Hand-over note: visit to the regional plant-protection service

They want a folding crop-spraying quadcopter, battery-electric, for district crews working terraces and wet fields that tractors can't reach. They buy by framework tender, about 3,000 aircraft a year. Bids that pass the minimum figures are ranked on price, so this is a middle-priced product. We choose how and where it is made.

What they need:
- Carries 22 litres of spray (22 kg). Delivers at least 4.5 L/min, with droplet size adjustable in flight, independently of flow.
- 9 minutes of loaded flight per battery. Their field chargers fix the supply at 52 V; rated draw is 6.5 kW.
- Full thrust at least 1.8 times the loaded weight, for gusts along the terraces.
- Takes off from a 2.7 m square pad with rotors turning.
- Folded, fits a pickup bay 1.1 m wide, 1.0 m long and 0.75 m high.
- At most 33 kg empty with battery, as two people lift it.
- One gloved person unfolds it, changes the battery and takes the tank out for rinsing, all without tools. Filling opening at least 130 mm across.
- Survives 3 g: landing level with a full tank, and riding folded and empty on farm tracks.
- Works from 0 to 40 °C in fertiliser and pesticide mist and dust, and is rinsed daily with a gentle hose.
- Senses obstacles ahead and ground height below. Some districts will add a rear sensor later, so there must be a place for it.
- District workshops replace damaged parts with ordinary hand tools.

## Design

**1. What the loads are**

I plan on 29.2 kg empty with battery. With 22 kg of spray that is 51.2 kg, or 502 N: 126 N per rotor in hover. I design each rotor and arm for 265 N. Four give 1,060 N, 2.1 times the weight.

A 3 g level landing puts 51.2 × 9.81 × 3 / 4 = 377 N on each leg.

**2. Propellers as large as the pad and their neighbours allow**

The rotor axes stand 636 mm from the middle in both directions, so neighbours are 1,272 mm apart. Propellers of 1,106 mm leave 166 mm between tips and sweep a square of 2.38 m.

Ideal hover power is about 0.92 kW per rotor (126^1.5 / √(2 × 1.225 × 0.96)), 3.7 kW in all. With about 0.5 kW for spraying and electronics, that fits 6.5 kW if blades, motors and controllers together reach 62%. Propellers of 900 mm would need 23% more power and cut 9 minutes to about 7.

A 14-cell, 22 Ah pack holds 52 × 22 = 1,144 Wh. Nine minutes at 6.5 kW takes 975 Wh, 85% of it.

**3. Arms that fold past each other**

- Folding straight down fails: the rotor axis is 572 mm from its fold pin, and the arms are only 425 mm above ground.
- Folding level on upright pins fails too: front and rear tubes on one side would meet in the same place.

So the front pins lean 15° and the rear pins 11°. The front motors end about 124 mm lower and the rear ones 91 mm higher, and the tubes cross. Rubber-lined clips on the rails hold them.

Each arm is a 40 × 36 mm carbon tube. At its socket's mouth the moment is 265 × 0.495 = 131 N·m, which gives 61 MPa. A hook latch opposite the fold pin holds the arm open. Its catch lies 1.2 mm outside the latch's pivot, so load pulls it shut, and a sprung plunger drops in behind it.

**4. A frame that holds the leaning forks**

A welded frame would need four forks held at compound angles through every weld. I put each pair of forks in one die-cast A380 bulkhead with 5 mm walls, and its die and drilling jig set the angles. Two hollow 6063 rails, 20 × 40 mm, join the bulkheads. A 3.42 mm plate of 6061 closes each bulkhead from below and runs on under the rails. The joints are screwed and bonded.

If all the mass sat in the middle, full thrust would put 148 N·m on each rail at the cross bar's holes, its weakest section: 66 MPa.

The skids are 20.6 × 1.5 mm tube. Even if the braces took nothing, a leg's knee would see about 110 MPa at 3 g.

**5. Tank and battery that lift out**

The tank sits ahead of the middle and the battery behind, so their moments largely cancel when full. The tank is blow-moulded HDPE with a 3 mm wall. It stands on four seats, a lug on each side drops into a pocket, and a slam latch shuts over each lug. Pumps, flow meter and level switch hang on the tank and leave with it, after one plug and four push-in hoses are pulled. Fixed pumps would put the suction joints in the user's hands.

The battery slides down between two guides with sprung latches. The strainer's mouth is 153 mm across.

**6. Droplets set by speed**

With pressure nozzles, droplet size and flow change together. I use a 58 mm spinning disc under each motor, driven at up to 15,000 rpm, so speed sets the droplets and the pumps set the flow. Two pumps of 2.5 L/min give 5 L/min. The stalks fold, so that the front ones can lie along their arms for transport.

**7. Motor and blade roots**

| Per rotor | Needed (estimate) | Motor gives |
|---|---|---|
| Hover | 5.7 N·m | 7 N·m rated |
| 265 N thrust | 12 N·m | 13 N·m peak |

The motor drives the hub directly. Two 15 × 28 × 7 bearings carry a hardened steel shaft.

A blade pulls an estimated 3.2 kN at 3,000 rpm. An M6 pivot bolt standing alone from the hub would bend at about 1,500 MPa, so a bridge holds its upper end. The bolt clamps a sleeve solid and only a wave washer presses on the blade root, so the blade can still turn and line itself up.

**8. Wires and hoses through moving joints**

The rails' 16 × 22 mm ducts take the front arms' power leads. Leads and hose pass through the hollow hinge and lie in waves inside the tube, which pay out as the arm folds. The circuit boards and flight electronics sit in closed trays at nose and tail, with sponge gaskets and a breather valve. No hose enters them.

**9. Making it at 3,000 a year**

- Die-cast A380: bulkheads, arm sockets, latches, motor mounts and their caps. Faces have draft; hinge fits, leg bores and the sockets' tube seats are machined.
- Extruded 6063: rails, cross bar, tube clamps. Every length is a saw cut.
- 6061 tube: skids with eight bends of one 55 mm radius; braces sawn straight.
- Injection-moulded PA6-GF30: blades, clips, tees, seats, trays, pod guards, stalks. Covers are ASA; cap and strainer are PP.
- Turned or milled: motor bases and bells in 6061, hubs and bridges in 7075, pins and shafts in hardened 420 stainless.
- Laser-cut sheet: frame plates, deck, pump plate, spare bracket.
- Bought: carbon tubes, motor sets, controllers, pumps, radars, battery, tank and battery latches, connectors, bearings.

**10. Assembly and service**

1. Bond and screw bulkheads, rails, cross bar and frame plates; ream the dowel holes through plate and bulkhead together, then press the dowels in.
2. Fit skids, clips, seats, guides and latches.
3. Fit trays, boards and looms, then the braces.
4. Equip the tank, leak-test it and lower it in; add the radars.
5. Build each arm with motor and spray head on the bench, then pin it into its fork.
6. Close the covers, fit the tank's strainer and cap, then hubs and blades, and slide in the battery.

Arms, blades, spray heads and skids come off with hand tools.

**11. Check against the brief**

The model that follows still lacks the stouter knuckle named below; it isn't released until that is settled, the aircraft is priced and the buyer has agreed to the frame as one spare part and to the 40 m strip.

| Target | Verdict |
|---|---|
| 22 litres | To be confirmed by filling the first tanks |
| 4.5 L/min | Pumps are rated for 5 L/min; flow at the discs to be tested |
| Droplets adjustable | Met in principle; size range to be tested |
| 9 minutes, 52 V, 6.5 kW | Energy suffices; flight to be tested |
| Thrust 1.8 × weight | Missed for the hinge knuckle: at 1.8, or 226 N per rotor, it takes 119 MPa where 107 is allowed. The rotors give 2.1 by design; to be tested |
| 2.7 m pad | Met: 2.38 m |
| Folded size | Met: within about 0.95 m wide, 0.85 m long, 0.65 m high, in a bay of 1.1 × 1.0 × 0.75 m |
| 33 kg | Met on the 29.2 kg estimate; to be weighed |
| No tools; 130 mm opening | Met; 153 mm. Gloved handling to be tested |
| 3 g landing | To be tested by dropping; the skid legs come to about 110 MPa |
| 3 g folded transport | To be tested, above all the clips' grip |
| Mist, dust, rinsing, 0 to 40 °C | To be tested |
| Sensors | Met: front and ground radars, rear bracket |
| Hand-tool repair | Missed for the bonded frame, which is replaced whole. Question to the buyer: may a complete frame count as one spare part? |
| Middle price | Not costed; parts, tooling and assembly must be priced before release |

Weak spots, all still open:
- Four rotors leave no reserve if one motor stops. The flight controller must therefore be set to keep the aircraft inside a mapped boundary, at no more than 7 m/s and 10 m above the ground, and to stop the other three motors if one fails. Even if those three went on pulling at hover thrust, at the worst tilt of about 30°, it would be down in 2.4 s and 7 × 2.4 + 3.7 × 2.4² / 2 = 27 m away. Crew, paths and houses must lie at least 40 m outside the boundary, which leaves room for wind and lower terraces; some field edges may stay unsprayed. The buyer has yet to say whether crews can work with such a strip.
- Peak torque has only about 8% in hand at 265 N. At the required 226 N the estimate is 12 × 226 / 265 = 10.2 N·m, which leaves 27%; the thrust test must measure it.
- The hinge knuckle is estimated at 140 MPa at 265 N, against a yield of 160; it needs static and fatigue tests. Before those it must be made stouter, to 160 / 1.5 = 107 MPa at most; the section has to be worked out and adds weight.
- Air is drawn through the motors to cool them, so only varnish protects the windings. If they corrode in the mist and rinsing tests, they must be potted.
- The arm leads have no fuse but the battery's. One in each arm could blow in flight and stop its rotor, so I add none; a test with a lead shorted at the motor's end must show that the battery's fuse blows before the lead overheats.
- A landing on one skid doubles the leg load, to about 220 MPa without the braces' help, against a yield of about 240. What the braces take has to be worked out.
- The blades must be proven on a spin stand.

design.py (build123d, millimetres) builds the pieces and their assembly, and ends with product, the parts list, where each made piece names the folder of its shop programs. Its other words: bodies: what moves as one, the first standing still; joins: how the copies of a body hold; joints: a tree, each at 0 in the pose drawn; stops: copies that meet at the end of a range; springs: their two ends; cables: drawn only; order: each copy with the way it comes from, and how far; show: about six seconds of the product at work; bends: pressed aside as the other moves; carries: the load of its use; yearly: how many are made in a year; spec: the ratings, loads, sizes and flows of such a product; drives: what moves each axis; tools: tool points with their payload; balances: it walks, flies, swims or balances; tolerances: datums, sizes and fits that matter, by piece. Part 1 of 4:

FILE: design.py
"""Folding crop-spraying quadcopter, 22 litres. The nose points to -x."""
import math
from collections import namedtuple
from functools import cache

from build123d import *


# ---- Layout
HUB_XY, ARM_Z = 636, 425  # rotor axes from the middle; height of the arms and rails
ARM_ANGLE, ARM_L = 48, 588  # from x; stop face of the hinge to the rotor axis
DIP, RISE = 15, 11  # lean of the front and rear fold pins, so that the folded arms cross
FOLD, ROLLS = 180 - ARM_ANGLE, (-DIP, 180 - RISE, RISE, 180 + DIP)  # each hinge about its arm
BLADE_PHASE, FRONT_STOW, REAR_STOW = 98, 72, 85  # hubs from their arms, as parked and as stowed
DRAFT, SHUT_OFF = 1, 3  # of moulded faces, and where a mould's steel shuts on steel
EDGE_BREAK = 0.3

# ---- Frame. Pieces at nose and tail are drawn with +x outward and z = 0 at the arms' height
RAIL_X, RAIL_Y, RAIL_W, RAIL_H, RAIL_WALL = 160, 154, 20, 40, 2
RAIL_IN, TOP = RAIL_Y - RAIL_W, RAIL_H / 2
LANE_Y, CHAMBER_Y, CHAMBER_AT, CHAMBER_H, DUCT_Z = 146.5, 143, 15, 5, 11  # a rail's screws end in two chambers, above and below its cable duct
DUCT_Y, LANES_X = 143.5, (197.5, 204.5)  # cable ways in rails and bulkheads
BEAM_X, CORNER_Y, STUB_W, CAST_WALL, CAST_DECK, BOSS_D = (182, 222), 107, 20, 5, 4, 8.3
FORK_W, KEEL_L = 34, 44  # a stub flares out to its hinge pin, and a keel backs the ear that leans past it
TENON_END, TENON_T, TENON_STOCK, TENON_DRAFT = 86, 6.5, 0.3, 0.55  # it lies along the rail's inner face
TENON_SCREWS = [(93, CHAMBER_AT), (105, CHAMBER_AT), (117, CHAMBER_AT), (129, CHAMBER_AT), (93, -CHAMBER_AT)]
PLATE_T, STRAP_SCREWS = 3.42, [(x, 139) for x in (103, 115, 127, 139, 151)]  # the frame plate's straps under the rails
BEAM_SCREWS = [(187, 44), (187, 70.5), (187, 97), (217, 23.5), (217, 70.5), (217, 100)]
STUB_SCREWS, STUB_DOWELS = [(-15, -15), (-19, 21), (-41, -15), (-52, 21)], [(-28, -15), (-35.5, 18)]
PLATE_DOWEL, PLATE_WAY = (5, 12), (202, 14, 20)  # hoses and leads go down through two grommets, and the tail's holes drain: x, y, diameter
WINDOW_Y, WINDOW_W, WINDOW_Z, WINDOW_R = (-47, 0, 47), 30, (-11, 6.5), 5  # from the beam into its bay; an XT90 passes
TUB_SCREWS = [(s * y, z) for s in (-1, 1) for y, z in ((23.5, 11), (70.5, 11), (130, 11), (130, -11))]  # y and z
BAR_X, BAR_W = 76, 12
SEAT_X, SEAT_H, SEAT_SCREW = (-161, 35), 15, 13
GUIDE_X, GUIDE_H, GUIDE_W, GUIDE_Y, BLOCK_WALL = 132, 16, 34, 100.5, 3.4
PAWL_NOSE, PAWL_Z, PAWL_IN, PAWL_SCREWS = -45.5, (19.2, 24.2), 4.5, [(-8.2, -18), (8.2, -18)]
GUIDE_LEAD, GROOVE_LEAD = (3, 3), (4, 12)  # lead-ins, wide and high, of a battery guide and of the pack's groove
LUG_X, LUG_W, LUG_Y, TANK_LUG_Z, LUG_LEAD, LUG_R = -62, 36, 124, (415, 447), 5, 6  # the tank's lugs drop into pockets on the rails
POCKET_WALL, POCKET_Y, POCKET_PLAY = 4, 111, 0.4
BOLT_W, BOLT_NOSE, BOLT_Z, BOLT_IN, CASE_H = 12, -33.5, (2.2, 7.2), 12, 9  # the slam latch that shuts over each lug
CLIP_X, CLIP_T, CLIP_SCREW, JAW_R, LINER_T = 118, 14, 13.5, 24.1, 2.5

# ---- Landing gear
SKID_D, SKID_WALL, SKID_BEND = 20.637, 1.5, 55  # 13/16 inch tube
LEG_X, LEG_Y, LEG_TOP, LEG_BORE, KNEE_Z, LEG_SCREW_Z, LEG_PAD_Y = 175, 122, 15, 21, 340, -6, CORNER_Y - 1
SKID_X, SKID_Y, SKID_Z = 316, 236, 17
ARCH_X, ARCH_Z = (95, 150), 96
FOOT_X, FOOT_L, FOOT_BORE = 204, 45, 20.1
BRACE_D, BRACE_WALL, BRACE_Z = 15.875, 1.2, 197  # 5/8 inch tube
TEE_GAP, TEE_REACH, TEE_WALL, TEE_SLIT, TEE_LUGS = 14, 42, 3, 0.3, [(37, 13.5), (37, -13.5), (21, 13.5), (13, -13.5)]
CLAMP_L, CLAMP_H, CLAMP_SCREW, CLAMP_Y = 24, 11, 12.5, (16, 62)

# ---- Arm hinge: x along the arm from the stop face, z along the pin, +y to the pin's side
TUBE_D, TUBE_WALL, TUBE_FROM, TUBE_TO = 40, 2, 33, -32  # the tube's ends, from stop face and rotor axis
PIN_X, PIN_Y, PIN_D = 16, 32, 8
FLANGE_T, FLANGE_W, EAR_IN, EAR_OUT, EAR_R, EAR_FROM = 6, 25, 17.2, 24.3, 11, -16
KNUCKLE_Z, BUSH_Z, BUSH_D = 16.8, 16, 10
KNUCKLE_CORES, KNUCKLE_CORE_D = [(13, 21), (23.5, 22)], 4.5  # cored by pins, so that three webs carry the arm's moment
WAY_Y, WAY_Z, WAY_R, STOP_GAP, STOP_RING_W, STOP_RING_T, STOP_RING_FITTED = 15.3, 12.2, 8, 0.3, 2.5, 2, 1.6
SLEEVE_R, SLEEVE_END, LUG_Z, LOCATE_X, LOCATE_Z = 23.5, 93, 10, 46, 24.2
LUG_SCREWS = [(67, 28.5), (83, 28.5)]
CATCH_Y, LATCH_X, LATCH_Y, DOWEL_D, LATCH_W, LATCH_LUG = -32.2, 20, -31, 5, 14, 13
LATCH_OPEN, HOOK_OVER, SPRING_X, SPRING_Y, SPRING_L, SPRING_D, SPRING_WIRE, SPRING_FREE = 16, 3, 46, -24, 18, 12, 1.2, 24
HOOK_ROOT = 2  # radius in the hook's throat, less than the catch pin's
SAFETY_AT, SAFETY_D, SAFETY_IN, SAFETY_THREAD = (33, -34), 4, 5, 5  # a plunger drops in behind the shut latch

# ---- Motor pod: the origin is where rotor axis and tube axis cross, +x outward
PLATFORM_Z, PLATFORM_R = (22, 26), 48.5
SADDLE_X, SADDLE_Y, SADDLE_RIBS, SADDLE_RIB, POD_LOCATE_X = (-92, -32), 32, (-89, -75.5, -62, -50, -38), 5, -62
SADDLE_SCREWS = [(x, y) for x in (-82, -42) for y in (-26.5, 26.5)]
MOTOR_SCREWS = [(x, y) for x in (-14, 14) for y in (-19.5, 19.5)]
CHEEK_SCREWS = [(x, y) for x in (-26, 26) for y in (-7, 7)]
ESC_X, ESC_Y, ESC_TOP, ESC_SCREW, ESC_SIDE_SCREW = (-98, -56), 41.6, 52, (-62, 28.5), (-88, 19)
GUARD_WALL, GUARD_FLOOR, GUARD_RIM = 2.2, -32.5, 31
GUARD_BLEND = 1.2  # inside, round the floor
GUARD_ROWS = [  # z, nose, waist, half width and end of the neck; the upper band stands out by a step
    (GUARD_FLOOR, 45.5, 4, 33.5, -93.5), (-11, 50.4, -27.3, 42.4, -99.2), (10, 50.8, -27.4, 42.7, -99.5), (11, 51.6, -27.6, 43.5, -100.2), (GUARD_RIM, 52, -27.7, 44, -100.5)]
HOSE_X, LEAD_AT, SLEEVE_D, SLEEVE_HOLE = 38, (-15.5, -8.5), 7.938, 7.6
KEY_HOLES = [(ESC_SCREW[0], s * ESC_SCREW[1]) for s in (-1, 1)]  # a key reaches the controller's screws from below

# ---- Motor and propeller
MOTOR_R, RING_Z, BELL_Z, STATOR_R, STACK_Z, TOWER_D = 52, (33, 62), 70, 48, (37, 57), 36
SHAFT_D, BEARING_D, BEARING_W, BEARING_Z, WAVE_H = 15, 28, 7, (26, 53), 1.4  # 6902 bearings
HEAD_D, PIVOT_X, ROOT_R, ROOT_T, HUB_Z = 19, 35, 13, 10.2, (78, 91, 95.5)
PIVOT_SLEEVE, BLADE_WASHER = HUB_Z[1] - HUB_Z[0], 1  # the bolt clamps the sleeve solid; only a wave washer presses on the root
BLADE_WAVE_H = PIVOT_SLEEVE - ROOT_T - 2 * BLADE_WASHER
POST_X, POST_Y, WING_Z, SPINE_Y, BLADE_SWING = 17, 22, 93.5, 9, 103
HUB_SCREWS = [(x, y) for x in (-7, 7) for y in (-16, 16)]
BLADE_Z, BOLT_HOLE = HUB_Z[0] + BLADE_WASHER + ROOT_T / 2, 6.1
ROOT_GROOVES, NECK_FROM, NECK_SKIN, NECK_FAN = (-8.4, -2.85, 2.85, 8.4), 24, (3.9, 4.2, 3.8, 6.6), ((1, 0), (1.25, 2), (1.2, 3.5), (1.1, 4))
ROOT_WEB, GROOVES_FROM, EYE_CORES, EYE_CORE_R, EYE_CORE_D = 3.4, 7.5, range(60, 301, 24), 10.5, 2  # pins core the eye, and leave its rim tied to its hub
TRAILING_LAND = 0.3  # added to the trailing edge, so that it fills and doesn't tear
FOIL_NOSE = 0.6  # sections are about a tenth of the chord thick and fullest near the nose, so that the blade neither twists up nor flutters
BLADE_ROWS = [  # span from the pivot, leading edge y and z, chord, pitch, thickness
    (16, 12, 0, 24, 0, 9.6), (30, 15, 0.5, 31, 3, 10), (44, 19, 3, 44, 12, 9), (60, 23, 6.5, 62, 18, 7.2),
    (85, 27, 9.5, 74, 20, 5.6), (120, 28, 11.5, 75, 18, 5.6), (170, 26, 13.5, 69, 15.5, 5.4), (230, 23, 14.5, 61, 13.5, 5.3),
    (295, 20, 15.5, 53, 11.5, 4.7), (360, 16, 15.5, 45, 10, 3.9), (415, 13, 13.5, 39, 9, 3.2), (460, 9, 9.5, 34, 8.5, 2.5),
    (494, 2, 3.5, 28, 8, 2.2), (518, -8, -4.5, 21, 7, 2)]

# ---- Stalk and atomiser: the origin is the stalk's pivot
STALK_Z, STALK_R, STALK_HEAD, STALK_WALL, STALK_FOLD = -57, 12.5, 13, 2.5, 90
CONE_Z, HOUSING_R, SEAM_Z, SEAM_SCREW_Z, LEAD_Z = (-106, -127), 22, -158, -152, -37
CHEEK_T, CHEEK_Y, HEAD_Y, CHEEK_PAD, BOLT_NECK = 3.5, 21.5, 16.5, 20.8, (6, 4)  # square neck of a DIN 603 M6 bolt
SPINNER_Z, SPINNER_D, SHROUD_Z, SHROUD_R = -176, 28, -198, 35
PORT_R, PORT_ANGLE, PORT_Z, PORT_SEAT = 19.2, 228, -190, 9.525
DISC_Z, DISC_R, DISC_HUB_Z, DISC_THREAD = -214, 29, -205, 6
SHROUD_SCREWS = [(16.3 * math.cos(math.radians(PORT_ANGLE + a)), 16.3 * math.sin(math.radians(PORT_ANGLE + a))) for a in (60, 180, 300)]

# ---- Tubs and covers
TUB_WALL, TUB_FLOOR, COVER_WALL, GASKET_T, GASKET_FITTED = 3, -23, 2.5, 3, 2
TUB_RIM, TUB_BACK, TUB_PAD = TOP - GASKET_FITTED, GASKET_FITTED + COVER_WALL, 9  # sponge lies on the rim, and between back wall and beam
TUB_BLEND, COVER_BLEND, ROOT_BLEND, ROOM_CORNER = 1.5, 1.3, 0.8, 4  # inside radii: between walls, at the roots of ribs and bosses, and in a cover's plan
NOSE_PLAN, TAIL_PLAN = [(326, 150, 40), (357, 116, 40), (366, 0, 300)], [(306, 150, 40), (341, 112, 40), (347, 0, 300)]
NOSE_WELLS, TAIL_WELLS = [(240, 112, 64), (335, 70, 44)], [(240, 112, 37), (322, 70, 38)]  # x, y, top
CANOPY_BACK, TAIL_BACK = [(187, 150, 4), (187, 134, 4), (201, 118, 6)], [(198, 150, 6), (198, 46, 4), (237, 44, 8)]
CANOPY_ROWS = [  # x, then y and z of the spine's edge, its foot, the shoulder and the flank
    (180, 57, 116, 88, 96, 136, 83, 151, 62), (220, 57, 112, 88, 92, 135, 78, 151, 58), (260, 58, 102, 87, 85, 134, 70, 150, 51),
    (300, 59, 87, 86, 75, 131, 61, 149, 43), (335, 60, 68, 85, 61, 127, 51, 147, 34), (356, 61, 52, 84, 48, 123, 41, 145, 26), (374, 62, 32, 84, 30, 120, 26, 143, 14)]
TAIL_ROWS = [(190, 52, 70, 84, 64, 128, 53, 151, 36), (245, 52, 68, 84, 62, 127, 51, 151, 35), (295, 52, 63, 84, 58, 125, 47, 150, 32),
             (330, 52, 56, 84, 52, 121, 42, 148, 27), (355, 52, 44, 84, 41, 117, 33, 145, 20)]
GNSS_AT, GNSS_D, GNSS_TOP = (280, 125), 31, 94
DECK_Z, DECK_T, DAMPER_T, BOARD_Z = -10, 1.9, 3, -13
DECK_SCREWS = [(236, 30), (342, 36), (236, 95), (316, 96), (310, -19)]
SPRAY_BOARD_AT, SPRAY_BOARD, SPRAY_BOARD_T = (276, -65), (84, 62), 1.6
POWER_BOARD_AT, POWER_BOARD, POWER_BOARD_T = (273, 0), (74, 150), 2
BOARD_INSET, STUD_AT, STUD_HOLE = 5, (282, 16), 5.5
OUTLET_X, OUTLET_Y, OUTLET_L, OUTLET_PITCH, OUTLET_HOLE = 276, (43, 58), 21, 10.9, 4.6  # XT90 connectors of the front and rear arms
OUTLETS = [s * y for y in OUTLET_Y for s in (-1, 1)]
SIGNAL_X, TRUNK_Y, REAR_CAN_Y = 248, 36, 50.5  # the battery's data plugs in at y = 0
SPRAY_PLUGS = {"meter": (258, -41), "pump 2": (273, -41), "pump 1": (286, -41), "trunk": (299, -41), "controller": (312, -56)}
HOSE_Z, PLUS_Z, MINUS_Z, SIGNAL_Z, BAY_Z = 7.2, 1.8, -2.9, -7.8, -2  # heights of the runs in rails, beams and arms
NOSE_WAYS = {"trunk": (-58.5, BAY_Z, 5), "pump 1": (-52, BAY_Z, 3.5), "pump 2": (-46.5, BAY_Z, 3.5), "meter": (-41, BAY_Z, 3), "front right": (-36, -6, 4),  # y, z and diameter in the seal
             "avionics": (35.5, -5, 5), "obstacle": (43, 1, 3), "terrain": (49, 1, 3), "front left": (57, BAY_Z, 4)}
TAIL_WAYS = [(0, BAY_Z, 3), *[(s * y, z, d) for s in (-1, 1) for y, z, d in ((9, BAY_Z, 7), (TRUNK_Y, SIGNAL_Z, 5), (REAR_CAN_Y, SIGNAL_Z, 4))]]
VENT_AT = (262, 135)  # in each tub's floor
NOSE_RIBS = [  # y, top and splay; they keep the nose from nodding with the rotors
    (-121, 17, -5), (-100, 17, 0), (-30.5, -4, 0), (12, -10.5, 0), (60, -10.5, 0), (NOSE_WELLS[0][1], 17, 0), (121, 17, 5)]
CAMERA_X, CAMERA_SCREW_Y, CAMERA_LEAD_X = 338, 20, 352

# ---- Tank, in the product's coordinates
TANK_WALL, TANK_EDGE, TANK_SEAT_Z, TANK_Y, BELLY_Y = 3, 8, ARM_Z + TOP + SEAT_H, 148, 110
NECK_X, NECK_R, RIM_Z, TANK_BLENDS = -64, 82, 630, (1.8, 4, 4, 2, 2)
LEAD, BEAD_Z, BEAD_R, BEAD_W, BEAD_TURNS, LUGS = 6.5, 614, 85.5, (2.6, 1.3), 2, (45, 135, 225, 315)  # neck thread
SPOUT_X, SPOUT_D, SPOUT_Z, SPOUT_BORE, SEAL_T, TANK_FLOOR = -88, 30, 128, 22, (2, 1.6), 146
TANK_DRAFT, BELLY_FRONT, CHIN_FRONT, TANK_LIFT = 1.2, 135, 166, 360
BELLY_PANELS, STEPPED_PANEL = [(-17, 20, 206, 273), (-17, 20, 296, 354), (-17, 20, 378, 440)], (-124, -112, -94, 200, 284, 306)  # x and z; the step is in the middle
BAND_X, LABEL_PANEL = (-80, -44), (-120, -8, 496, 536)
CHIN_PANEL, CHIN_SUNK = (49, 73, 226, 282), 2.6  # y and z; so shallow that the tank shrinks free of the mould
CAP_R, BAND_Z, BAND_ANGLE = 90, 600, 135

# ---- Pumps and battery
SHEET_T, SHEET_BEND = 2.28, 2.5
TANK_BOSS, PLATE_BOSSES, METER_BOSSES = (16, 9), [(s * 93, z) for s in (-1, 1) for z in (-78, -54)], [(33, -196), (-33, -196), (-33, -216)]  # the last holds the level sensor
PUMP_Y, PUMP_X, PUMP_Z, BARB_X, BARB_Y, UNIT_FRONT = 64, 162.5, -113, 173, 11, BEAM_X[0] - 1.5  # all that the tank carries passes the front beam
PUMP_SCREWS, PLUG_Y, PLUG_Z, PLUG_SCREW_Y = [(y, z) for y in (-12, 12) for z in (-78, -52)], -19, -66, 17
METER_Z, METER_OUTLETS, METER_EAR, LEVEL_Y = (-227, -145), (5, 15), 2.5, -55
BATTERY_X, BATTERY_Y, BATTERY_Z, SOCKET_X, SOCKET_TOP, SOCKET_SCREW_Y = (85, 179), 105, (277, 484, 504), 202, 53, 28
SOCKET_LEAD, SOCKET_DATA_X = (196, 9), 207  # the socket's leads go down into the beam

X, Y, Z = Vector(1, 0, 0), Vector(0, 1, 0), Vector(0, 0, 1)
SIDES = (-1, 1)
PITCH = {3: 0.5, 4: 0.7, 5: 0.8, 6: 1}
CLEAR = {3: 3.4, 4: 4.5, 5: 5.5, 6: 6.6}


# ==== Sketches and features
def outline(points):
    """A closed sketch through corners (x, y) or (x, y, radius)."""
    face = Face(Wire.make_polygon([p[:2] for p in points]))
    for p in points:
        if len(p) > 2 and p[2]:
            face = face.fillet_2d(p[2], [face.vertices().sort_by_distance((p[0], p[1], 0))[0]])
    return face if face.normal_at().Z > 0 else -face


def rect(x0, x1, y0, y1, r=0):
    return outline([(x0, y0, r), (x1, y0, r), (x1, y1, r), (x0, y1, r)])


def disc(d, x=0, y=0):
    return Face(Wire.make_circle(d / 2, Plane((x, y, 0))))


def mirrored(points):
    """The corners of one half, followed by those of the other."""
    return [*points, *[(p[0], -p[1], *p[2:]) for p in reversed(points) if p[1]]]


def shrunk(sketch, by):
    face = Face(sketch.outer_wire().offset_2d(-by)) if by else sketch
    return face if face.normal_at().Z > 0 else -face


def prism(sketch, z0, z1, draft=0, on=Plane.XY):
    """The sketch extruded from z0 to z1; with draft it narrows towards z1."""
    rise = Vector(0, 0, abs(z1 - z0))
    solid = Solid.extrude_taper(sketch, rise, draft) if draft else Solid.extrude(sketch, rise)
    return on.location * Pos(0, 0, z0) * (solid if (solid.center().Z > 0) == (z1 > z0) else solid.mirror(Plane.XY))


def blended(core, r):
    """A core with the edges of its narrow end rounded."""
    ends = core.faces().filter_by(Plane.XY)
    return core.fillet(r, ends.sort_by(SortBy.AREA)[0].edges())


def rooted(core, features, rim):
    """A core less the ribs and bosses that stand in it, with their roots rounded. Its open end lies at the height rim."""
    cored, on = core.cut(*features).solid(), lambda solid, edge: solid.shell().distance_to(edge @ 0.5) < 0.001
    roots = [edge for edge in cored.edges() if abs((edge @ 0.5).Z - rim) > 0.1 and on(core, edge) and any(on(feature, edge) for feature in features)]
    return cored.fillet(ROOT_BLEND, roots)


def pad(sketch, z0, z1, draft=0, on=Plane.XY):
    add(prism(sketch, z0, z1, draft, on))


def pocket(sketch, z0, z1, draft=0, on=Plane.XY):
    add(prism(sketch, z0, z1, draft, on), mode=Mode.SUBTRACT)


def cut(*solids):
    add(list(solids), mode=Mode.SUBTRACT)


def rod(at, way, d, length, draft=0):
    """A round boss or core pin from a point; with draft it narrows along its way."""
    plane = Plane(at, z_dir=way)
    return Solid.make_cone(d / 2, d / 2 - length * math.tan(math.radians(draft)), length, plane) if draft else Solid.make_cylinder(d / 2, length, plane)


def ring(bore, d, high, z=0):
    return Solid.extrude(Pos(0, 0, z) * (disc(d) - disc(bore)).face(), Z * high)


def turned(profile):
    """The profile, corners (radius, z), revolved about z."""
    return Solid.revolve(Plane.XZ * outline(profile), 360, Axis.Z)


def both(solid):
    return [solid, solid.mirror(Plane.XZ)]


def polar(r, angle, z=0):
    return Vector(r * math.cos(math.radians(angle)), r * math.sin(math.radians(angle)), z)


def point(place, *p):
    return (place * Pos(*p)).position


def direction(place, way):
    return point(place, *way) - place.position


SIDE_VIEW = Plane((0, 0, 0), x_dir=X, z_dir=-Y)  # sketch x and z, extruded along -y
Hole = namedtuple("Hole", "at way d depth tap thread ream", defaults=(0, 0, 0))


def tapped(at, way, size, thread):
    """A tapped hole with room for the tap under its thread."""
    return Hole(Vector(at), way, round(size - PITCH[size], 1), thread + 2 * PITCH[size] + 0.3 * size, size, thread)


def drill(holes):
    """Drilled, reamed and tapped holes. The depth is that of the drill's tip."""
    tools = []
    for h in holes:
        r, wide, full = h.d / 2, (h.tap or h.ream) / 2, h.depth - h.d / 2 / math.tan(math.radians(59))
        deep = h.thread or full - 0.5
        mouth = [(wide, -1), (wide, deep), (r, deep)] if wide else [(r, -1)]
        tools.append(Plane(h.at, z_dir=h.way).location * turned([(0, -1), *mouth, (r, full), (0, h.depth)]))
    cut(*tools)


def moved(holes, place):
    return [h._replace(at=point(place, *h.at), way=direction(place, h.way)) for h in holes]


def on_both_sides(holes):
    flip = lambda v: Vector(v[0], -v[1], v[2])
    return holes + [h._replace(at=flip(tuple(h.at)), way=flip(tuple(h.way))) for h in holes]


# ==== Frame
def fork_place(lean):
    """The hinge's frame on a bulkhead's +y side."""
    return Pos(Vector(HUB_XY, HUB_XY, 0) - polar(ARM_L, ARM_ANGLE)) * Rot(0, 0, ARM_ANGLE) * Rot(lean, 0, 0)


def on_stub(x, y):
    return tuple(point(fork_place(0), x, y, 0))[:2]


HEEL = (HUB_XY - (HUB_XY - RAIL_Y) / math.tan(math.radians(ARM_ANGLE)) - STUB_W / math.sin(math.radians(ARM_ANGLE)), RAIL_Y)
THROAT = (BEAM_X[1], HUB_XY - (HUB_XY - BEAM_X[1]) * math.tan(math.radians(ARM_ANGLE)) - STUB_W / math.cos(math.radians(ARM_ANGLE)))
FLARE = Plane((*on_stub(-FLANGE_T - 1, FORK_W), 0), x_dir=Vector(on_stub(-FLANGE_T - 1, FORK_W)) - Vector(HEEL), z_dir=Z).location  # x along the stub's outer wall


def stub_corners(end):
    """Round an arm stub that stops at end."""
    nose = [on_stub(end, FORK_W - 0.4)] if end > -FLANGE_T else []
    return [(*HEEL, 12), on_stub(-FLANGE_T - 1, FORK_W), *nose, on_stub(end, -STUB_W), (*THROAT, 6)]


def bulkhead_plan(end):
    """Beam, corners and arm stubs from above."""
    return outline(mirrored([(BEAM_X[0], CORNER_Y, 6.5), (RAIL_X, CORNER_Y, LEG_X - RAIL_X), (RAIL_X, RAIL_Y), *stub_corners(end)]))


RIM_SCREWS = [(x, s * y) for x, y in BEAM_SCREWS + [on_stub(*p) for p in STUB_SCREWS] for s in SIDES] + [(BEAM_SCREWS[0][0], 0)]
PLATE_SCREWS = RIM_SCREWS + [(x, s * y) for x, y in STRAP_SCREWS for s in SIDES]
PLATE_DOWELS = [(x, s * y) for x, y in [on_stub(*p) for p in STUB_DOWELS] for s in SIDES]
BEAM_FACE = Plane((BEAM_X[1] - TOP * math.tan(math.radians(DRAFT)), 0, 0), x_dir=Y, z_dir=direction(Rot(0, -DRAFT, 0), X))  # sketch y and z, extruded outward


def on_beam(y, z, off=0):
    return point(BEAM_FACE.location, y, z, off)


def ear_plan():
    back = PIN_Y + EAR_R
    return outline([(-FLANGE_T, -40), (0, -40), (0, EAR_FROM), (12, EAR_FROM + 1, 6), (22, 6, 10), (PIN_X + EAR_R, back - 0.8, 9), (-FLANGE_T, back + 1.5)])


@cache
def cast_fork():
    """Flange, ears and catch lugs, as the side core leaves them. It draws 3 degrees off the arm, hence the large draft."""
    with BuildPart() as fork:
        pad(rect(-FLANGE_W, 60, -EAR_OUT - 1.3, EAR_OUT + 1.3, 2), -FLANGE_T, PIN_X + EAR_R + 1, 1.5, Plane.YZ)
        add(prism(ear_plan(), -30, 30), mode=Mode.INTERSECT)
        pocket(rect(-40, 60, -EAR_IN + 0.1, EAR_IN - 0.1), 28, 0, 1.5, Plane.YZ)
        for s in SIDES:
            pad(rect(CATCH_Y - 6.3, -STUB_W - 0.6, s * (LATCH_W / 2 + 0.2), s * (LATCH_LUG + 0.4), 1.5), -FLANGE_T, 6, 4, Plane.YZ)
    return fork.part


def fork_bore():
    """The way of cables and hose through the flange; they bend over its round mouth as the arm folds."""
    return Plane.YZ.location * turned([(0, -FLANGE_T - 4), (12.4, -FLANGE_T - 4), (13, 0, 2.2), (15.2, 0), (15.2, 1), (0, 1)])


def behind_fork():
    """The room behind a flange, with draft both ways from the parting."""
    return fork_place(0) * prism(outline([(-40, -50), (0.35 - FLANGE_T, -50), (-FLANGE_T, -TOP), (0.8 - FLANGE_T, 50), (-40, 50)]), -70, 70, on=SIDE_VIEW)


def tenon_plan():
    """With stock on the face that meets the rail; it runs into the leg's boss."""
    back = RAIL_IN - TENON_T
    return outline([(TENON_END, back, 2), (RAIL_X - 14, back, 30), (RAIL_X + 2, back - 1), (RAIL_X + 2, RAIL_IN + TENON_STOCK + 0.4), (TENON_END, RAIL_IN + TENON_STOCK + 0.4, 2)])


def keel(lean):
    """A rib on the stub's outer wall, up or down to the far edge of the leaning flange."""
    s, a = math.copysign(1, lean), math.radians(abs(lean))
    edge = EAR_OUT / math.cos(a) + (FORK_W - CAST_WALL) * math.tan(a)
    inset = 0.1 + 2 * TOP * math.tan(math.radians(DRAFT)) * (s > 0)
    wall = prism(rect(-KEEL_L, 2, -inset - CAST_WALL + 0.2, -inset), s * TOP, s * edge, 1.5)
    return FLARE * (wall & prism(outline([(1 - KEEL_L, s * TOP), (3, s * TOP), (3, s * edge), (-2, s * edge)]), -9, 9, on=SIDE_VIEW)).solid()


def duct_mouth():
    """From a corner into the rail's duct; an XT90 passes."""
    out = RAIL_Y - CAST_WALL - 0.1
    return prism(outline([(RAIL_X - 2, out), (RAIL_X - 2, RAIL_IN + 2.4), (RAIL_X + 4, RAIL_IN - 2, 3), (RAIL_X + 10, RAIL_IN + 2), (RAIL_X + 10, out)]), -TOP, DUCT_Z, DRAFT)


def shoulder_stock(inset=0):
    """It leans the edge of a duct's mouth, where the die's halves shut on each other, and is milled square for the rail's end."""
    lintel = RAIL_X + (TOP + DUCT_Z) * math.tan(math.radians(DRAFT))
    leaning = Pos(lintel + inset - 0.1, 0, DUCT_Z) * Rot(0, SHUT_OFF, 0) * prism(rect(0, 2 * CAST_WALL, 0, 2 * RAIL_Y), -RAIL_H, RAIL_H)
    return (prism(rect(RAIL_X - 3, RAIL_X + 3, RAIL_IN - 1, RAIL_Y - inset), -TOP, TOP - CAST_DECK, DRAFT) & leaning).solid()


@cache
def cast_bulkhead(lean):
    """A beam with two arm stubs and their forks, open below for the frame plate. Its underside is."""
    bosses = RIM_SCREWS + PLATE_DOWELS + [(BEAM_SCREWS[-1][0], y) for y, z in TUB_SCREWS if z < 0]
    with BuildPart() as beam:
        pad(bulkhead_plan(2 - FLANGE_T), -TOP, TOP, DRAFT)
        room = shrunk(bulkhead_plan(CAST_WALL - FLANGE_T - 0.2), CAST_WALL) - [disc(28.4, LEG_X, s * LEG_Y) for s in SIDES] - [disc(BOSS_D, *p) for p in bosses]
        room -= [rib for x, y in STUB_SCREWS + STUB_DOWELS if y > 0 for rib in both(fork_place(0) * rect(x - 2, x + 2, y, FORK_W))]
        cut(blended(prism(shrunk(shrunk(room.faces().sort_by(SortBy.AREA)[-1], 2.5), -2.5), -TOP, TOP - CAST_DECK, DRAFT), 1.5))
        add(both(prism(tenon_plan(), -TOP, TOP, TENON_DRAFT)))
        add(both(shoulder_stock()))
        add(both(prism(rect(LEG_X - 7, LEG_X + 9, LEG_PAD_Y, CORNER_Y + 4, 1.5), -TOP, LEG_SCREW_Z + 5, DRAFT)))
        cut(*both(rod((LEG_X, LEG_Y, -TOP), Z, 20, TOP + LEG_TOP - 0.5, DRAFT)), *both(duct_mouth()))
        cut(*[rod((x, y, -TOP), Z, 4, 12, 1.5) for x, y in RIM_SCREWS], *[rod((x, y, -TOP), Z, 4.4, 9, 1.5) for x, y in PLATE_DOWELS])
        add(both((fork_place(lean) * cast_fork() - behind_fork()).solid()))
        add(both(keel(lean)))
        cut(*both(fork_place(lean) * fork_bore()))
    return beam.part


def bulkhead_holes(lean):
    fork = [Hole(Vector(PIN_X, PIN_Y, EAR_OUT), -Z, PIN_D - 0.2, 2 * EAR_OUT + 5, ream=PIN_D),
            Hole(Vector(0, CATCH_Y, LATCH_LUG), -Z, DOWEL_D - 0.2, 2 * LATCH_LUG + 4, ream=DOWEL_D)]
    holes = moved(fork, fork_place(lean)) + [Hole(Vector(LEG_X, LEG_PAD_Y, LEG_SCREW_Z), Y, CLEAR[4], 12), tapped((LEG_X, LEG_Y + 10, LEG_SCREW_Z), Y, 4, 6.5)]
    holes += [Hole(Vector(x, RAIL_IN, z), -Y, 5.2, TENON_T + 3) for x, z in TENON_SCREWS]
    if lean < 0:
        holes.append(tapped((SEAT_SCREW - SEAT_X[0], LANE_Y, TOP), -Z, 4, CAST_DECK + 3))
    else:
        holes += [tapped((SOCKET_X, SOCKET_SCREW_Y, TOP), -Z, 4, CAST_DECK + 1.5), Hole(Vector(*SOCKET_LEAD, TOP), -Z, 11, CAST_DECK + 5)]
    data = [Hole(Vector(SOCKET_DATA_X, 0, TOP), -Z, 8, CAST_DECK + 5)] * (lean > 0)
    return (on_both_sides(holes) + data + [tapped((x, y, -TOP), Z, 5, 12.2) for x, y in RIM_SCREWS] + [tapped(on_beam(y, z), -BEAM_FACE.z_dir, 4, 12) for y, z in TUB_SCREWS]
            + [Hole(Vector(x, y, -TOP), Z, PLATE_DOWEL[0] - 0.2, PLATE_DOWEL[1], ream=PLATE_DOWEL[0]) for x, y in PLATE_DOWELS])


def windows(middle):
    """Only the tail has the middle one, for the battery's leads."""
    return [rect(y - WINDOW_W / 2, y + WINDOW_W / 2, *WINDOW_Z, WINDOW_R) for y in WINDOW_Y if y or middle]


def bulkhead(lean):
    with BuildPart() as beam:
        add(cast_bulkhead(lean))
        for low, high in ((-EAR_IN, EAR_IN), (EAR_OUT, EAR_OUT + 3), (-EAR_OUT - 3, -EAR_OUT)):
            cut(*both(fork_place(lean) * prism(rect(0, 40, EAR_FROM - 1, 60), low, high)))
        cut(*both(rod((LEG_X, LEG_Y, -TOP), Z, LEG_BORE, TOP + LEG_TOP)))
        cut(*both(prism(rect(0, RAIL_X, RAIL_IN, RAIL_Y), -TOP, TOP)))
        cut(*[prism(window, BEAM_X[1] + 1, BEAM_X[1] - 12, on=Plane.YZ) for window in windows(lean > 0)])
        drill(bulkhead_holes(lean))
    return beam.part


def make_front_bulkhead():
    return bulkhead(-DIP)


def make_rear_bulkhead():
    return bulkhead(RISE)


def plate_plan():
    strap, edge = STRAP_SCREWS[0][0] - 8, [tuple(point(FLARE, x, y, 0))[:2] for x, y in ((-KEEL_L - 9, 0), (-KEEL_L + 1, -CAST_WALL - 0.3), (-1.5, -CAST_WALL - 0.3))]
    plan = outline(mirrored([(BEAM_X[0], CORNER_Y, 6.5), (RAIL_X, CORNER_Y, 15), (RAIL_X - 22, RAIL_IN - TENON_T, 20), (strap, RAIL_IN - TENON_T, 3), (strap, RAIL_Y, 3),
                             (*HEEL, 12), *edge, *stub_corners(-FLANGE_T - 1)[2:]]))
    holes = [disc(LEG_BORE + 1, LEG_X, s * LEG_Y) for s in SIDES] + [disc(PLATE_WAY[2], PLATE_WAY[0], s * PLATE_WAY[1]) for s in SIDES]
    return (plan - holes - [disc(CLEAR[5], *p) for p in PLATE_SCREWS]).face()


PLATE_HOLES = [Hole(Vector(x, y, 0), Z, PLATE_DOWEL[0] - 0.2, PLATE_T + 4, ream=PLATE_DOWEL[0]) for x, y in PLATE_DOWELS]


def make_frame_plate():
    """The frame's lower chord: it runs from fork to fork and under both rails, and closes the bulkhead into a box."""
    with BuildPart() as plate:
        pad(plate_plan(), 0, PLATE_T)
        drill(PLATE_HOLES)
    return plate.part


def rail_section(side):
    out = side * (RAIL_Y - RAIL_WALL)
    chambers = [rect(side * CHAMBER_Y, out, s * CHAMBER_AT - CHAMBER_H / 2, s * CHAMBER_AT + CHAMBER_H / 2, 0.6) for s in SIDES]
    return rect(side * RAIL_IN, side * RAIL_Y, -TOP, TOP, 1.5), [rect(side * (RAIL_IN + RAIL_WALL), out, -DUCT_Z, DUCT_Z, 1.5), *chambers]


def rail_holes(side):
    """Only those for the straps' screws open to the duct."""
    down = [x + s * SEAT_SCREW for x in (*SEAT_X, GUIDE_X, LUG_X) for s in SIDES if abs(x + s * SEAT_SCREW) < RAIL_X]
    holes = [Hole(Vector(x, LANE_Y, TOP), -Z, 3.4, 5) for x in down]
    for s in SIDES:
        holes += [tapped((s * x, RAIL_IN, z), Y, 5, 10.7) for x, z in TENON_SCREWS] + [tapped((s * x, y, -TOP), Z, 5, 10.7) for x, y in STRAP_SCREWS]
        holes += [tapped((LUG_X, RAIL_IN, s * CHAMBER_AT), Y, 5, 10.7), Hole(Vector(BAR_X, RAIL_Y, s * CHAMBER_AT), -Y, 5.2, RAIL_W + 3)]
        holes += [Hole(Vector(s * CLIP_X + u * CLIP_SCREW, RAIL_Y, v * CHAMBER_AT), -Y, 3.4, 5) for u in SIDES for v in SIDES]
    return holes if side > 0 else on_both_sides(holes)[len(holes):]


def side_rail(side):
    outer, voids = rail_section(side)
    with BuildPart() as rail:
        pad(outer, -RAIL_X, RAIL_X, on=Plane.YZ)
        for void in voids:
            pocket(void, -RAIL_X, RAIL_X, on=Plane.YZ)
        drill(rail_holes(side))
    return rail.part


def make_side_rail():
    return side_rail(1)


def make_left_side_rail():
    return side_rail(-1)


def bar_section():
    return rect(-BAR_W / 2, BAR_W / 2, -TOP, TOP, 3), [rect(-4, 4, -8, 8, 2), *[disc(4.2, 0, s * CHAMBER_AT) for s in SIDES]]


def bar_holes():
    return [tapped((0, s * CHAMBER_AT, e * RAIL_IN), -e * Z, 5, 12) for s in SIDES for e in SIDES]


def make_cross_bar():
    outer, voids = bar_section()
    with BuildPart() as bar:
        pad(outer, -RAIL_IN, RAIL_IN)
        for void in voids:
            pocket(void, -RAIL_IN, RAIL_IN)
        drill(bar_holes())
    return bar.part


def rail_block(reach, height):
    """Features of a cored block that two screws hold on a rail; its nose reaches inward to -reach."""
    half = [(SEAT_SCREW + 7.5, RAIL_Y - LANE_Y, 2), (SEAT_SCREW + 7.5, -6, 2), (GUIDE_W / 2, -10, 2), (GUIDE_W / 2, -reach, 1)]
    pad(outline([*half, *[(-x, y, r) for x, y, r in reversed(half)]]), 0, height, DRAFT)
    for room in (rect(BLOCK_WALL - GUIDE_W / 2, GUIDE_W / 2 - BLOCK_WALL, BLOCK_WALL - reach, -8, 1.5), rect(-5.5, 5.5, -5, 4.5, 1.5)):
        cut(blended(prism(room, 0, height - 3, DRAFT), 1))
    for s in SIDES:
        cut(rod((s * SEAT_SCREW, 0, height), -Z, 9, height - 3, DRAFT), rod((s * SEAT_SCREW, 0, 0), Z, CLEAR[4], 4))


def make_tank_seat():
    with BuildPart() as seat:
        rail_block(25, SEAT_H)
    return seat.part


def make_battery_guide():
    reach = LANE_Y - GUIDE_Y
    with BuildPart() as guide:
        rail_block(reach, GUIDE_H)
        for s in SIDES:  # runners in the battery's groove
            pad(rect(s * (GUIDE_W / 2 - BLOCK_WALL), s * GUIDE_W / 2, 1 - reach, 20 - reach, 1), 0, 2 - RAIL_H, 0.6)
        add([rod((x, y, GUIDE_H - 1), -Z, 6.6, 9, DRAFT) for x, y in PAWL_SCREWS])
        cut(*[rod((x, y, GUIDE_H), -Z, 2.4, 8.5) for x, y in PAWL_SCREWS])
        wide, high = GUIDE_LEAD
        for s in SIDES:
            pocket(outline([(s * GUIDE_W / 2, GUIDE_H - high), (s * GUIDE_W / 2, GUIDE_H), (s * (GUIDE_W / 2 - wide), GUIDE_H)]), reach - 14, reach, on=SIDE_VIEW)
        pocket(outline([(-reach, GUIDE_H - high), (-reach, GUIDE_H), (wide / 2 - reach, GUIDE_H)]), -GUIDE_W, GUIDE_W, on=Plane.YZ)
    return guide.part


def make_tank_guide():
    """The pocket on a rail's inner face that takes one of the tank's lugs: y runs up and z inward."""
    inner, deep = LUG_W / 2 + POCKET_PLAY, RAIL_IN - POCKET_Y
    half = [(inner + POCKET_WALL + 0.3, 0), (inner + POCKET_WALL, deep, 1), (inner + 0.2, deep, 1.5), (inner, POCKET_WALL, 1.5)]
    with BuildPart() as guide:
        pad(outline([*half, *[(-p[0], *p[1:]) for p in reversed(half)]]), -TOP, TOP, on=SIDE_VIEW)
        add(prism(outline([(-TOP, 0), (TOP, 0), (TOP - 0.3, deep - 5, 2), (TOP - 8, deep + 0.5), (0.4 - TOP, deep + 0.5)]), -LUG_W, LUG_W, on=Plane.YZ), mode=Mode.INTERSECT)
        pocket(outline([(0.5 - inner, TOP - 6), (inner - 0.5, TOP - 6), (inner + 2.5, TOP + 1), (-inner - 2.5, TOP + 1)]), deep, POCKET_WALL, DRAFT)
        cut(*[rod((0, s * CHAMBER_AT, 0), Z, CLEAR[5], POCKET_WALL) for s in SIDES])
    return guide.part


def jaw_place(lean):
    """Where a folded tube crosses its clip, in the clip's frame: x runs out from the rail and y up."""
    folded = fork_place(lean) * Pos(PIN_X, PIN_Y) * Rot(0, 0, FOLD) * Pos(-PIN_X, -PIN_Y)
    way = direction(folded, X)
    at = folded.position + way * ((-CLIP_X - folded.position.X) / way.X)
    return Pos(at.Y - RAIL_Y + 1.5, at.Z) * Rot(0, 0, 0.67 * lean)


def clip_holes():
    return [Hole(Vector(4, v * CHAMBER_AT, u * CLIP_SCREW), -X, CLEAR[4], 7) for u in SIDES for v in SIDES]


def jaw_slot(r, reach):
    return Face(Wire([Edge.make_three_point_arc((0, r), (-r, 0), (0, -r)), *Wire.make_polygon([(0, -r), (reach, -r), (reach, r), (0, r)], close=False).edges()]))


@cache
def moulded_clip(lean):
    """A ribbed strut that ends in a fork."""
    s, jaw = math.copysign(1, lean), jaw_place(lean)
    on_jaw = lambda x, y, r=0: (*tuple(point(jaw, x, s * y, 0))[:2], r)
    body = outline([(0, -s * TOP), (5, -s * TOP), on_jaw(-2, -28.2, 12), on_jaw(20, -27.8, 1), on_jaw(20, 27.8, 1), on_jaw(-20, 28.2, 12), (4, s * (TOP + 3), 3), (0, s * TOP)])
    web = (shrunk(body, 2.6) - jaw * jaw_slot(JAW_R + 2.6, 30) - rect(0, 4.2, -40, 40)).faces().sort_by(SortBy.AREA)[-1]
    web = shrunk(shrunk(web, 1), -1)
    with BuildPart() as clip:
        for e in SIDES:
            pad((body - jaw * jaw_slot(JAW_R, 30)).face(), 0, e * CLIP_T / 2, 0.6)
            pad(rect(0, 4, 0.2 - TOP, TOP - 0.2), 0, e * 19, 0.6)
        for e in SIDES:
            cut(blended(prism(web, e * CLIP_T / 2, e * 1.5, DRAFT), 0.7))
    return clip.part


def make_clip_liner():
    """Its lips close behind the folded tube."""
    r, lip = JAW_R - LINER_T, TUBE_D / 2 - 1.2
    with BuildPart() as liner:
        pad(jaw_slot(JAW_R, 20), -CLIP_T / 2, CLIP_T / 2)
        pocket(jaw_slot(r, 3), -CLIP_T / 2, CLIP_T / 2)
        pocket(outline(mirrored([(2, r - 0.2), (3, r), (10, lip, 6), (21, JAW_R - 1)])), -CLIP_T / 2, CLIP_T / 2)
    return liner.part


def arm_clip(lean):
    with BuildPart() as clip:
        add(moulded_clip(lean))
        drill(clip_holes())
    return clip.part


def make_upper_clip():
    return arm_clip(RISE)


def make_lower_clip():
    return arm_clip(-DIP)


# ==== Landing gear
def skid_y(z):
    return SKID_Y + (LEG_Y - SKID_Y) * (min(z, KNEE_Z) - SKID_Z) / (KNEE_Z - SKID_Z)


SKID_HALF = [(LEG_X, ARM_Z + LEG_TOP), (LEG_X, KNEE_Z), (SKID_X, SKID_Z), (ARCH_X[1], SKID_Z), (ARCH_X[0], ARCH_Z)]
SKID_CORNERS = [Vector(x, skid_y(z), z) for x, z in SKID_HALF] + [Vector(-x, skid_y(z), z) for x, z in reversed(SKID_HALF)]
BRACE_X = LEG_X + (SKID_X - LEG_X) * (KNEE_Z - BRACE_Z) / (KNEE_Z - SKID_Z)
BRACE_Y = skid_y(BRACE_Z)
LEG_UP = (SKID_CORNERS[1] - SKID_CORNERS[2]).normalized()


def bends(corners, r):
    """For each inner corner of a bent run: where its arc starts, its middle, and where it ends."""
    for a, b, c in zip(corners, corners[1:], corners[2:]):
        u, v = (a - b).normalized(), (c - b).normalized()
        half = math.radians(u.get_angle(v)) / 2
        yield b + u * (r / math.tan(half)), b + (u + v).normalized() * (r / math.sin(half) - r), b + v * (r / math.tan(half))


def skid_holes():
    return [Hole(Vector(s * LEG_X, LEG_Y - SKID_D / 2, ARM_Z + LEG_SCREW_Z), Y, 4.2, SKID_D + 3) for s in SIDES]


def make_skid():
    with BuildPart() as skid:
        with BuildLine() as path:
            last = SKID_CORNERS[0]
            for start, middle, end in bends(SKID_CORNERS, SKID_BEND):
                Line(last, start)
                ThreePointArc(start, middle, end)
                last = end
            Line(last, SKID_CORNERS[-1])
        with BuildSketch(Plane(SKID_CORNERS[0])):
            Circle(SKID_D / 2)
            Circle(SKID_D / 2 - SKID_WALL, mode=Mode.SUBTRACT)
        sweep(path=path.wire())
        drill(skid_holes())
    return skid.part


def make_foot():
    with BuildPart() as foot:
        add(turned([(FOOT_BORE / 2, -FOOT_L / 2), (SKID_Z, -FOOT_L / 2, 2), (SKID_Z, FOOT_L / 2, 2), (FOOT_BORE / 2, FOOT_L / 2)]))
        for z in (-8, 0, 8):
            cut(turned([(SKID_Z - 3.5, z - 1), (SKID_Z + 1, z - 2), (SKID_Z + 1, z + 2), (SKID_Z - 3.5, z + 1)]))
    return foot.part


def make_brace():
    with BuildPart() as brace:
        Cylinder(BRACE_D / 2, 2 * (BRACE_Y - TEE_GAP))
        Cylinder(BRACE_D / 2 - BRACE_WALL, 2 * BRACE_Y, mode=Mode.SUBTRACT)
    return brace.part


TEE_LEG = Vector(-LEG_UP.Y, math.hypot(LEG_UP.X, LEG_UP.Z), 0)


def tee_bores():
    return [rod(TEE_LEG * -30, TEE_LEG, SKID_D, 60), rod((0, 0, 0), X, BRACE_D, 50)]


def tee_half(side, lug, hole):
    """Half of the clamp between a leg and a brace; the brace runs along +x."""
    with BuildPart() as tee:
        add([rod(TEE_LEG * -20, TEE_LEG, SKID_D + 2 * TEE_WALL, 40), rod((0, 0, 0), X, BRACE_D + 2 * TEE_WALL, TEE_REACH)])
        pocket(rect(-50, 50, -50, 50), side * TEE_SLIT, -side * 20)
        add([rod((x, y, side * TEE_SLIT), side * Z, 8, lug - TEE_SLIT, DRAFT) for x, y in TEE_LUGS])
        cut(*tee_bores())
        cut(*[rod((x, y, 0), side * Z, hole, lug + 1) for x, y in TEE_LUGS])
    return tee.part


def make_tee_front():
    return tee_half(1, 5, 3.2)


def make_tee_back():
    return tee_half(-1, 8, 2.4)


def clamp_section():
    return (outline([(-17, 0.3, 0.5), (17, 0.3, 0.5), (17, CLAMP_H, 1.5), (-17, CLAMP_H, 1.5)]) - disc(BRACE_D)).face()


def clamp_holes():
    return [Hole(Vector(s * CLAMP_SCREW, CLAMP_H, 0), -Y, CLEAR[3], CLAMP_H + 2) for s in SIDES]


def make_tube_clamp():
    with BuildPart() as clamp:
        pad(clamp_section(), -CLAMP_L / 2, CLAMP_L / 2)
        drill(clamp_holes())
    return clamp.part


SPARE_Y = 38
SPARE_CHEEK, SPARE_EYES = [(-18, 0), (18, 0), (18, -10), (42, -34, 8), (42, -72, 10), (16, -72, 10), (-18, -14, 6)], [(29, -36), (29, -61)]


def spare_holes():
    return [(u * CLAMP_SCREW, v * CLAMP_Y[0]) for u in SIDES for v in SIDES]


def make_spare_bracket():
    """Carries a rear radar, where one is ordered."""
    with BuildPart() as bracket:
        pad(rect(-SPARE_Y, SPARE_Y, -100, 0, SHEET_BEND + SHEET_T), -50, 50, on=Plane.YZ)
        pocket(rect(SHEET_T - SPARE_Y, SPARE_Y - SHEET_T, -110, -SHEET_T, SHEET_BEND), -50, 50, on=Plane.YZ)
        add(prism(outline(SPARE_CHEEK), -50, 50, on=SIDE_VIEW), mode=Mode.INTERSECT)
        cut(*[rod((x, -50, z), Y, 9, 100) for x, z in SPARE_EYES])
        cut(*[rod((x, y, 0), -Z, CLEAR[3], SHEET_T) for x, y in spare_holes()])
    return bracket.part


# ==== Tubs, covers and what they hold
def tub_room(front, wall, off):
    """A tub's outside, less a wall's thickness; its back stands off the beam's face."""
    plan = shrunk(outline(mirrored([(BEAM_X[1] - 1, front[0][1], 7.5), *front])), wall)
    return (prism(plan, TUB_RIM, TUB_FLOOR + wall, 3) & prism(rect(-200, 200, -50, 50), off, 200, on=BEAM_FACE)).solid()

def board_holes(size, at=(0, 0)):
    return [(at[0] + u * (size[0] / 2 - BOARD_INSET), at[1] + v * (size[1] / 2 - BOARD_INSET)) for u in SIDES for v in SIDES]


TUB_PADS = TUB_SCREWS + [(y, -z) for y, z in TUB_SCREWS if WINDOW_Y[2] < abs(y) < CORNER_Y]


def tub_steel(front, wells, middle):
    """The room in a tub, the bores of its wells, and the windows and screw holes that a side core forms in its back."""
    ways = [prism(window, BEAM_X[1], BEAM_X[1] + 6, DRAFT, Plane.YZ) for window in windows(middle)] + [rod((BEAM_X[1] - 2, y, z), X, CLEAR[4], 8) for y, z in TUB_SCREWS]
    return ([tub_room(front, TUB_WALL / 2, TUB_BACK - 1)], [bore for x, y, top in wells for bore in both(rod((x, y, TUB_FLOOR), Z, 9, top - 3 - TUB_FLOOR, 0.6))],
            [(way & prism(rect(-200, 200, -50, 50), -9, TUB_BACK, on=BEAM_FACE)).solid() for way in ways])


def tub(front, wells, middle, posts, ribs=()):
    """Features of a closed tray whose back is screwed to a bulkhead, above and below. The cover's screws go up through its wells."""
    floor, (_, bores, ways) = TUB_FLOOR + TUB_WALL, tub_steel(front, wells, middle)
    add(tub_room(front, 0, GASKET_FITTED))
    towers = [tower for x, y, top in wells for tower in both(rod((x, y, floor - 1), Z, 13.6, top - floor + 1, 0.6))]
    standing = [rod((x, y, floor - 1), Z, 7, top - floor + 1, DRAFT) for x, y, top in posts]
    standing += [Pos(BEAM_X[1], y) * Rot(0, 0, splay) * prism(rect(0, 180, -1.2, 1.2), TUB_FLOOR, top, 0.6) for y, top, splay in ribs]
    add(towers)
    cut(rooted(blended(tub_room(front, TUB_WALL, TUB_BACK), TUB_BLEND), towers + standing, TUB_RIM))
    add([rod(on_beam(y, z, GASKET_FITTED), -BEAM_FACE.z_dir, TUB_PAD, GASKET_FITTED, 5) for y, z in TUB_PADS])
    fillet([edge for edge in edges().filter_by(GeomType.CIRCLE) if edge.is_closed and abs(edge.radius - TUB_PAD / 2) < 0.01], ROOT_BLEND)
    for x, y, top in wells:
        cut(*both(rod((x, y, top), -Z, 3.2, 4)))
    for x, y, top in posts:
        cut(rod((x, y, top), -Z, 2.4, min(top - floor + 1.5, 9)))
    cut(*bores, *ways, rod((*VENT_AT, floor), -Z, 6, 4))


def make_nose_tub():
    with BuildPart() as part:
        tub(NOSE_PLAN, NOSE_WELLS, False, [(*p, DECK_Z) for p in DECK_SCREWS] + [(*p, BOARD_Z) for p in board_holes(SPRAY_BOARD, SPRAY_BOARD_AT)], NOSE_RIBS)
        cut(rod((CAMERA_LEAD_X, 0, -TOP), -Z, 7, 4), *both(rod((CAMERA_X, CAMERA_SCREW_Y, -TOP), -Z, CLEAR[3], 4)))
    return part.part


def make_tail_tub():
    with BuildPart() as part:
        tub(TAIL_PLAN, TAIL_WELLS, True, [(*p, BOARD_Z) for p in board_holes(POWER_BOARD, POWER_BOARD_AT)])
    return part.part


def rim_plan(front):
    rims = [tub_room(front, wall, off).faces().sort_by(Axis.Z)[-1] for wall, off in ((0, GASKET_FITTED), (TUB_WALL, TUB_BACK + 0.5))]
    return Pos(0, 0, -TUB_RIM) * (rims[0] - rims[1]).face()


def sponge(plan):
    with BuildPart() as gasket:
        pad(plan, 0, GASKET_T)
    return gasket.part


def make_canopy_gasket():
    return sponge(rim_plan(NOSE_PLAN))


def make_tail_gasket():
    return sponge(rim_plan(TAIL_PLAN))


def seal_plan(ways, pairs=()):
    """It shuts a beam's windows and grips each cable. A slit from each hole lets the plug through."""
    edge, r = WINDOW_Y[2] + WINDOW_W / 2 + 3.5, 2.25
    holes = [disc(d, y, z) for y, z, d in ways] + [disc(TUB_PAD + 0.2, y, z) for y, z in TUB_PADS if abs(y) < edge]
    return (rect(-edge, edge, WINDOW_Z[0] - 5, WINDOW_Z[1] + 4.5, 2) - holes - [rect(y - r, y + r, MINUS_Z - r, PLUS_Z + r, r - 0.05) for y in pairs]).face()


def make_nose_seal():
    return sponge(seal_plan(NOSE_WAYS.values()))


def make_tail_seal():
    return sponge(seal_plan(TAIL_WAYS, OUTLETS))


def eased(corners, share=0.08):
    """A closed wire whose corners are rounded over a share of each side."""
    turns = [(b + (a - b) * share, b, b + (c - b) * share) for a, b, c in zip(corners[-1:] + corners, corners, corners[1:] + corners[:1])]
    return Wire([edge for turn, after in zip(turns, turns[1:] + turns[:1]) for edge in (Edge.make_bezier(*turn), Edge.make_line(turn[2], after[0]))])


def cover_body(back, front, rows, wall):
    """A drafted wall under a creased roof, less a wall's thickness. Inside, corners and creases are rounded."""
    plan, corner = outline(mirrored([*reversed(back), *front])), ROOM_CORNER * bool(wall)
    sections = []
    for x, *r in rows:
        half = [(r[0], r[1]), (r[2], r[3]), (r[4], r[5]), (2 * r[6] - r[4] + 8, 2 * r[7] - r[5] - 10), (190, -60)]
        half = [(y - wall * lean, z - wall) for (y, z), lean in zip(half, (0.25, 0.35, 0.5, 0.55, 0))]
        corners = [Vector(x - 0.5 * wall, s * y, z) for s, side in ((1, half), (-1, half[::-1])) for y, z in side]
        sections.append(eased(corners) if wall else Wire.make_polygon(corners))
    return prism(shrunk(shrunk(plan, wall + corner), -corner), TOP, 125, 1.5) & Solid.make_loft(sections)


def antenna_bumps(wall):
    return both(Pos(*GNSS_AT) * turned([(0, 30), (GNSS_D / 2 + 1 - wall, 30), (GNSS_D / 2 - wall, GNSS_TOP - wall, 3.5 - wall), (0, GNSS_TOP - wall)]))


PARTITION_X = on_beam(0, TUB_RIM, GASKET_FITTED).X


def cover_rooms(back, front, rows, wells):
    """The rooms under a cover, rounded in every corner, and the holes in its bosses. Between the rooms a partition stands on the tub's back wall, so that the gasket is squeezed all round."""
    whole = cover_body(back, front, rows, COVER_WALL)
    partition = prism(outline([(PARTITION_X + 0.3, TOP), (PARTITION_X + 2.1, TOP), (PARTITION_X + 3, 115), (PARTITION_X - 0.6, 115)]), -160, 160, on=SIDE_VIEW)
    *behind, bay = [room.fillet(COVER_BLEND, room.edges().filter_by_position(Axis.Z, TOP + 1, 125)) for room in (whole - partition).solids().sort_by(Axis.X)]
    bosses = [boss for x, y, top in wells for boss in both(Solid.make_cone(3.4, 4, 34, Plane((x, y, top))))]
    return [*behind, rooted(bay, bosses, TOP), *[hole for x, y, top in wells for hole in both((rod((x, y, top), Z, 2.3, 34) & whole).solid())]]


def make_canopy():
    with BuildPart() as part:
        add(cover_body(CANOPY_BACK, NOSE_PLAN, CANOPY_ROWS, 0))
        add(antenna_bumps(0))
        fillet(part.edges(Select.NEW), COVER_BLEND)
        cut(*cover_rooms(CANOPY_BACK, NOSE_PLAN, CANOPY_ROWS, NOSE_WELLS))
        cut(*antenna_bumps(COVER_WALL))
    return part.part


def make_tail_cover():
    with BuildPart() as part:
        add(cover_body(TAIL_BACK, TAIL_PLAN, TAIL_ROWS, 0))
        x, y, r = TAIL_BACK[2]
        pad(outline(mirrored([(PARTITION_X, y + 2), (x + 1.2, y + 1.2, r + 1)])), TOP, TOP + COVER_WALL, DRAFT)  # floor of the notch
        fillet(part.edges().filter_by_position(Axis.Z, TOP + COVER_WALL - 0.01, TOP + COVER_WALL + 0.01).sort_by(Axis.X)[1:], COVER_BLEND)
        cut(*cover_rooms(TAIL_BACK, TAIL_PLAN, TAIL_ROWS, TAIL_WELLS))
    return part.part


def deck_plan():
    plan = outline([(230, -27, 3), (347, -27, 3), (347, 56, 3), (323, 56, 3), (323, 102, 3), (230, 102, 3)])
    return (plan - [disc(3.2, *p) for p in DECK_SCREWS] - [disc(14, x, 0) for x in (250, 270, 290)]).face()


def make_deck():
    with BuildPart() as deck:
        pad(deck_plan(), 0, DECK_T)
    return deck.part


def damper_plan():
    return rect(-32, 32, -20, 20, 4)


def make_damping_pad():
    with BuildPart() as part:
        pad(damper_plan(), 0, DAMPER_T)
    return part.part


def bare_board(size, thickness, terminals=()):
    with BuildPart() as board:
        pad(rect(-size[0] / 2, size[0] / 2, -size[1] / 2, size[1] / 2), 0, thickness)
        cut(*[rod((x, y, 0), Z, 3.2, thickness) for x, y in board_holes(size)], *[rod((x, y, 0), Z, d, thickness) for x, y, d in terminals])
    return board.part


def make_spray_board():
    return bare_board(SPRAY_BOARD, SPRAY_BOARD_T)


def make_power_board():
    pins = [(OUTLET_X + s * OUTLET_PITCH / 2, y, OUTLET_HOLE) for s in SIDES for y in OUTLETS] + [(STUD_AT[0], s * STUD_AT[1], STUD_HOLE) for s in SIDES]
    return bare_board(POWER_BOARD, POWER_BOARD_T, [(x - POWER_BOARD_AT[0], y, d) for x, y, d in pins])


def on_tank(front, y, off=0):
    """How far forward a drafted face of the tank lies at y."""
    return front - abs(y) * math.tan(math.radians(TANK_DRAFT)) + off


PLATE_X, METER_X = on_tank(BELLY_FRONT, PLATE_BOSSES[0][0], TANK_BOSS[1]), on_tank(CHIN_FRONT, METER_BOSSES[0][0], TANK_BOSS[1])
WEB_X = PLATE_X + SHEET_T
PUMP_HOLES = [(s * PUMP_Y + y, z) for s in SIDES for y, z in PUMP_SCREWS] + [(PLUG_Y + s * PLUG_SCREW_Y, PLUG_Z) for s in SIDES]


def pump_plate_plan():
    return (rect(-102, 102, -86, -45, 6) - [disc(CLEAR[4], *p) for p in PUMP_HOLES] - [disc(CLEAR[5], *p) for p in PLATE_BOSSES]).face()


def make_pump_plate():
    """Carries both pumps and their plug on the tank's front, so that they lift out with it."""
    with BuildPart() as plate:
        pad(pump_plate_plan(), 0, SHEET_T)
    return plate.part
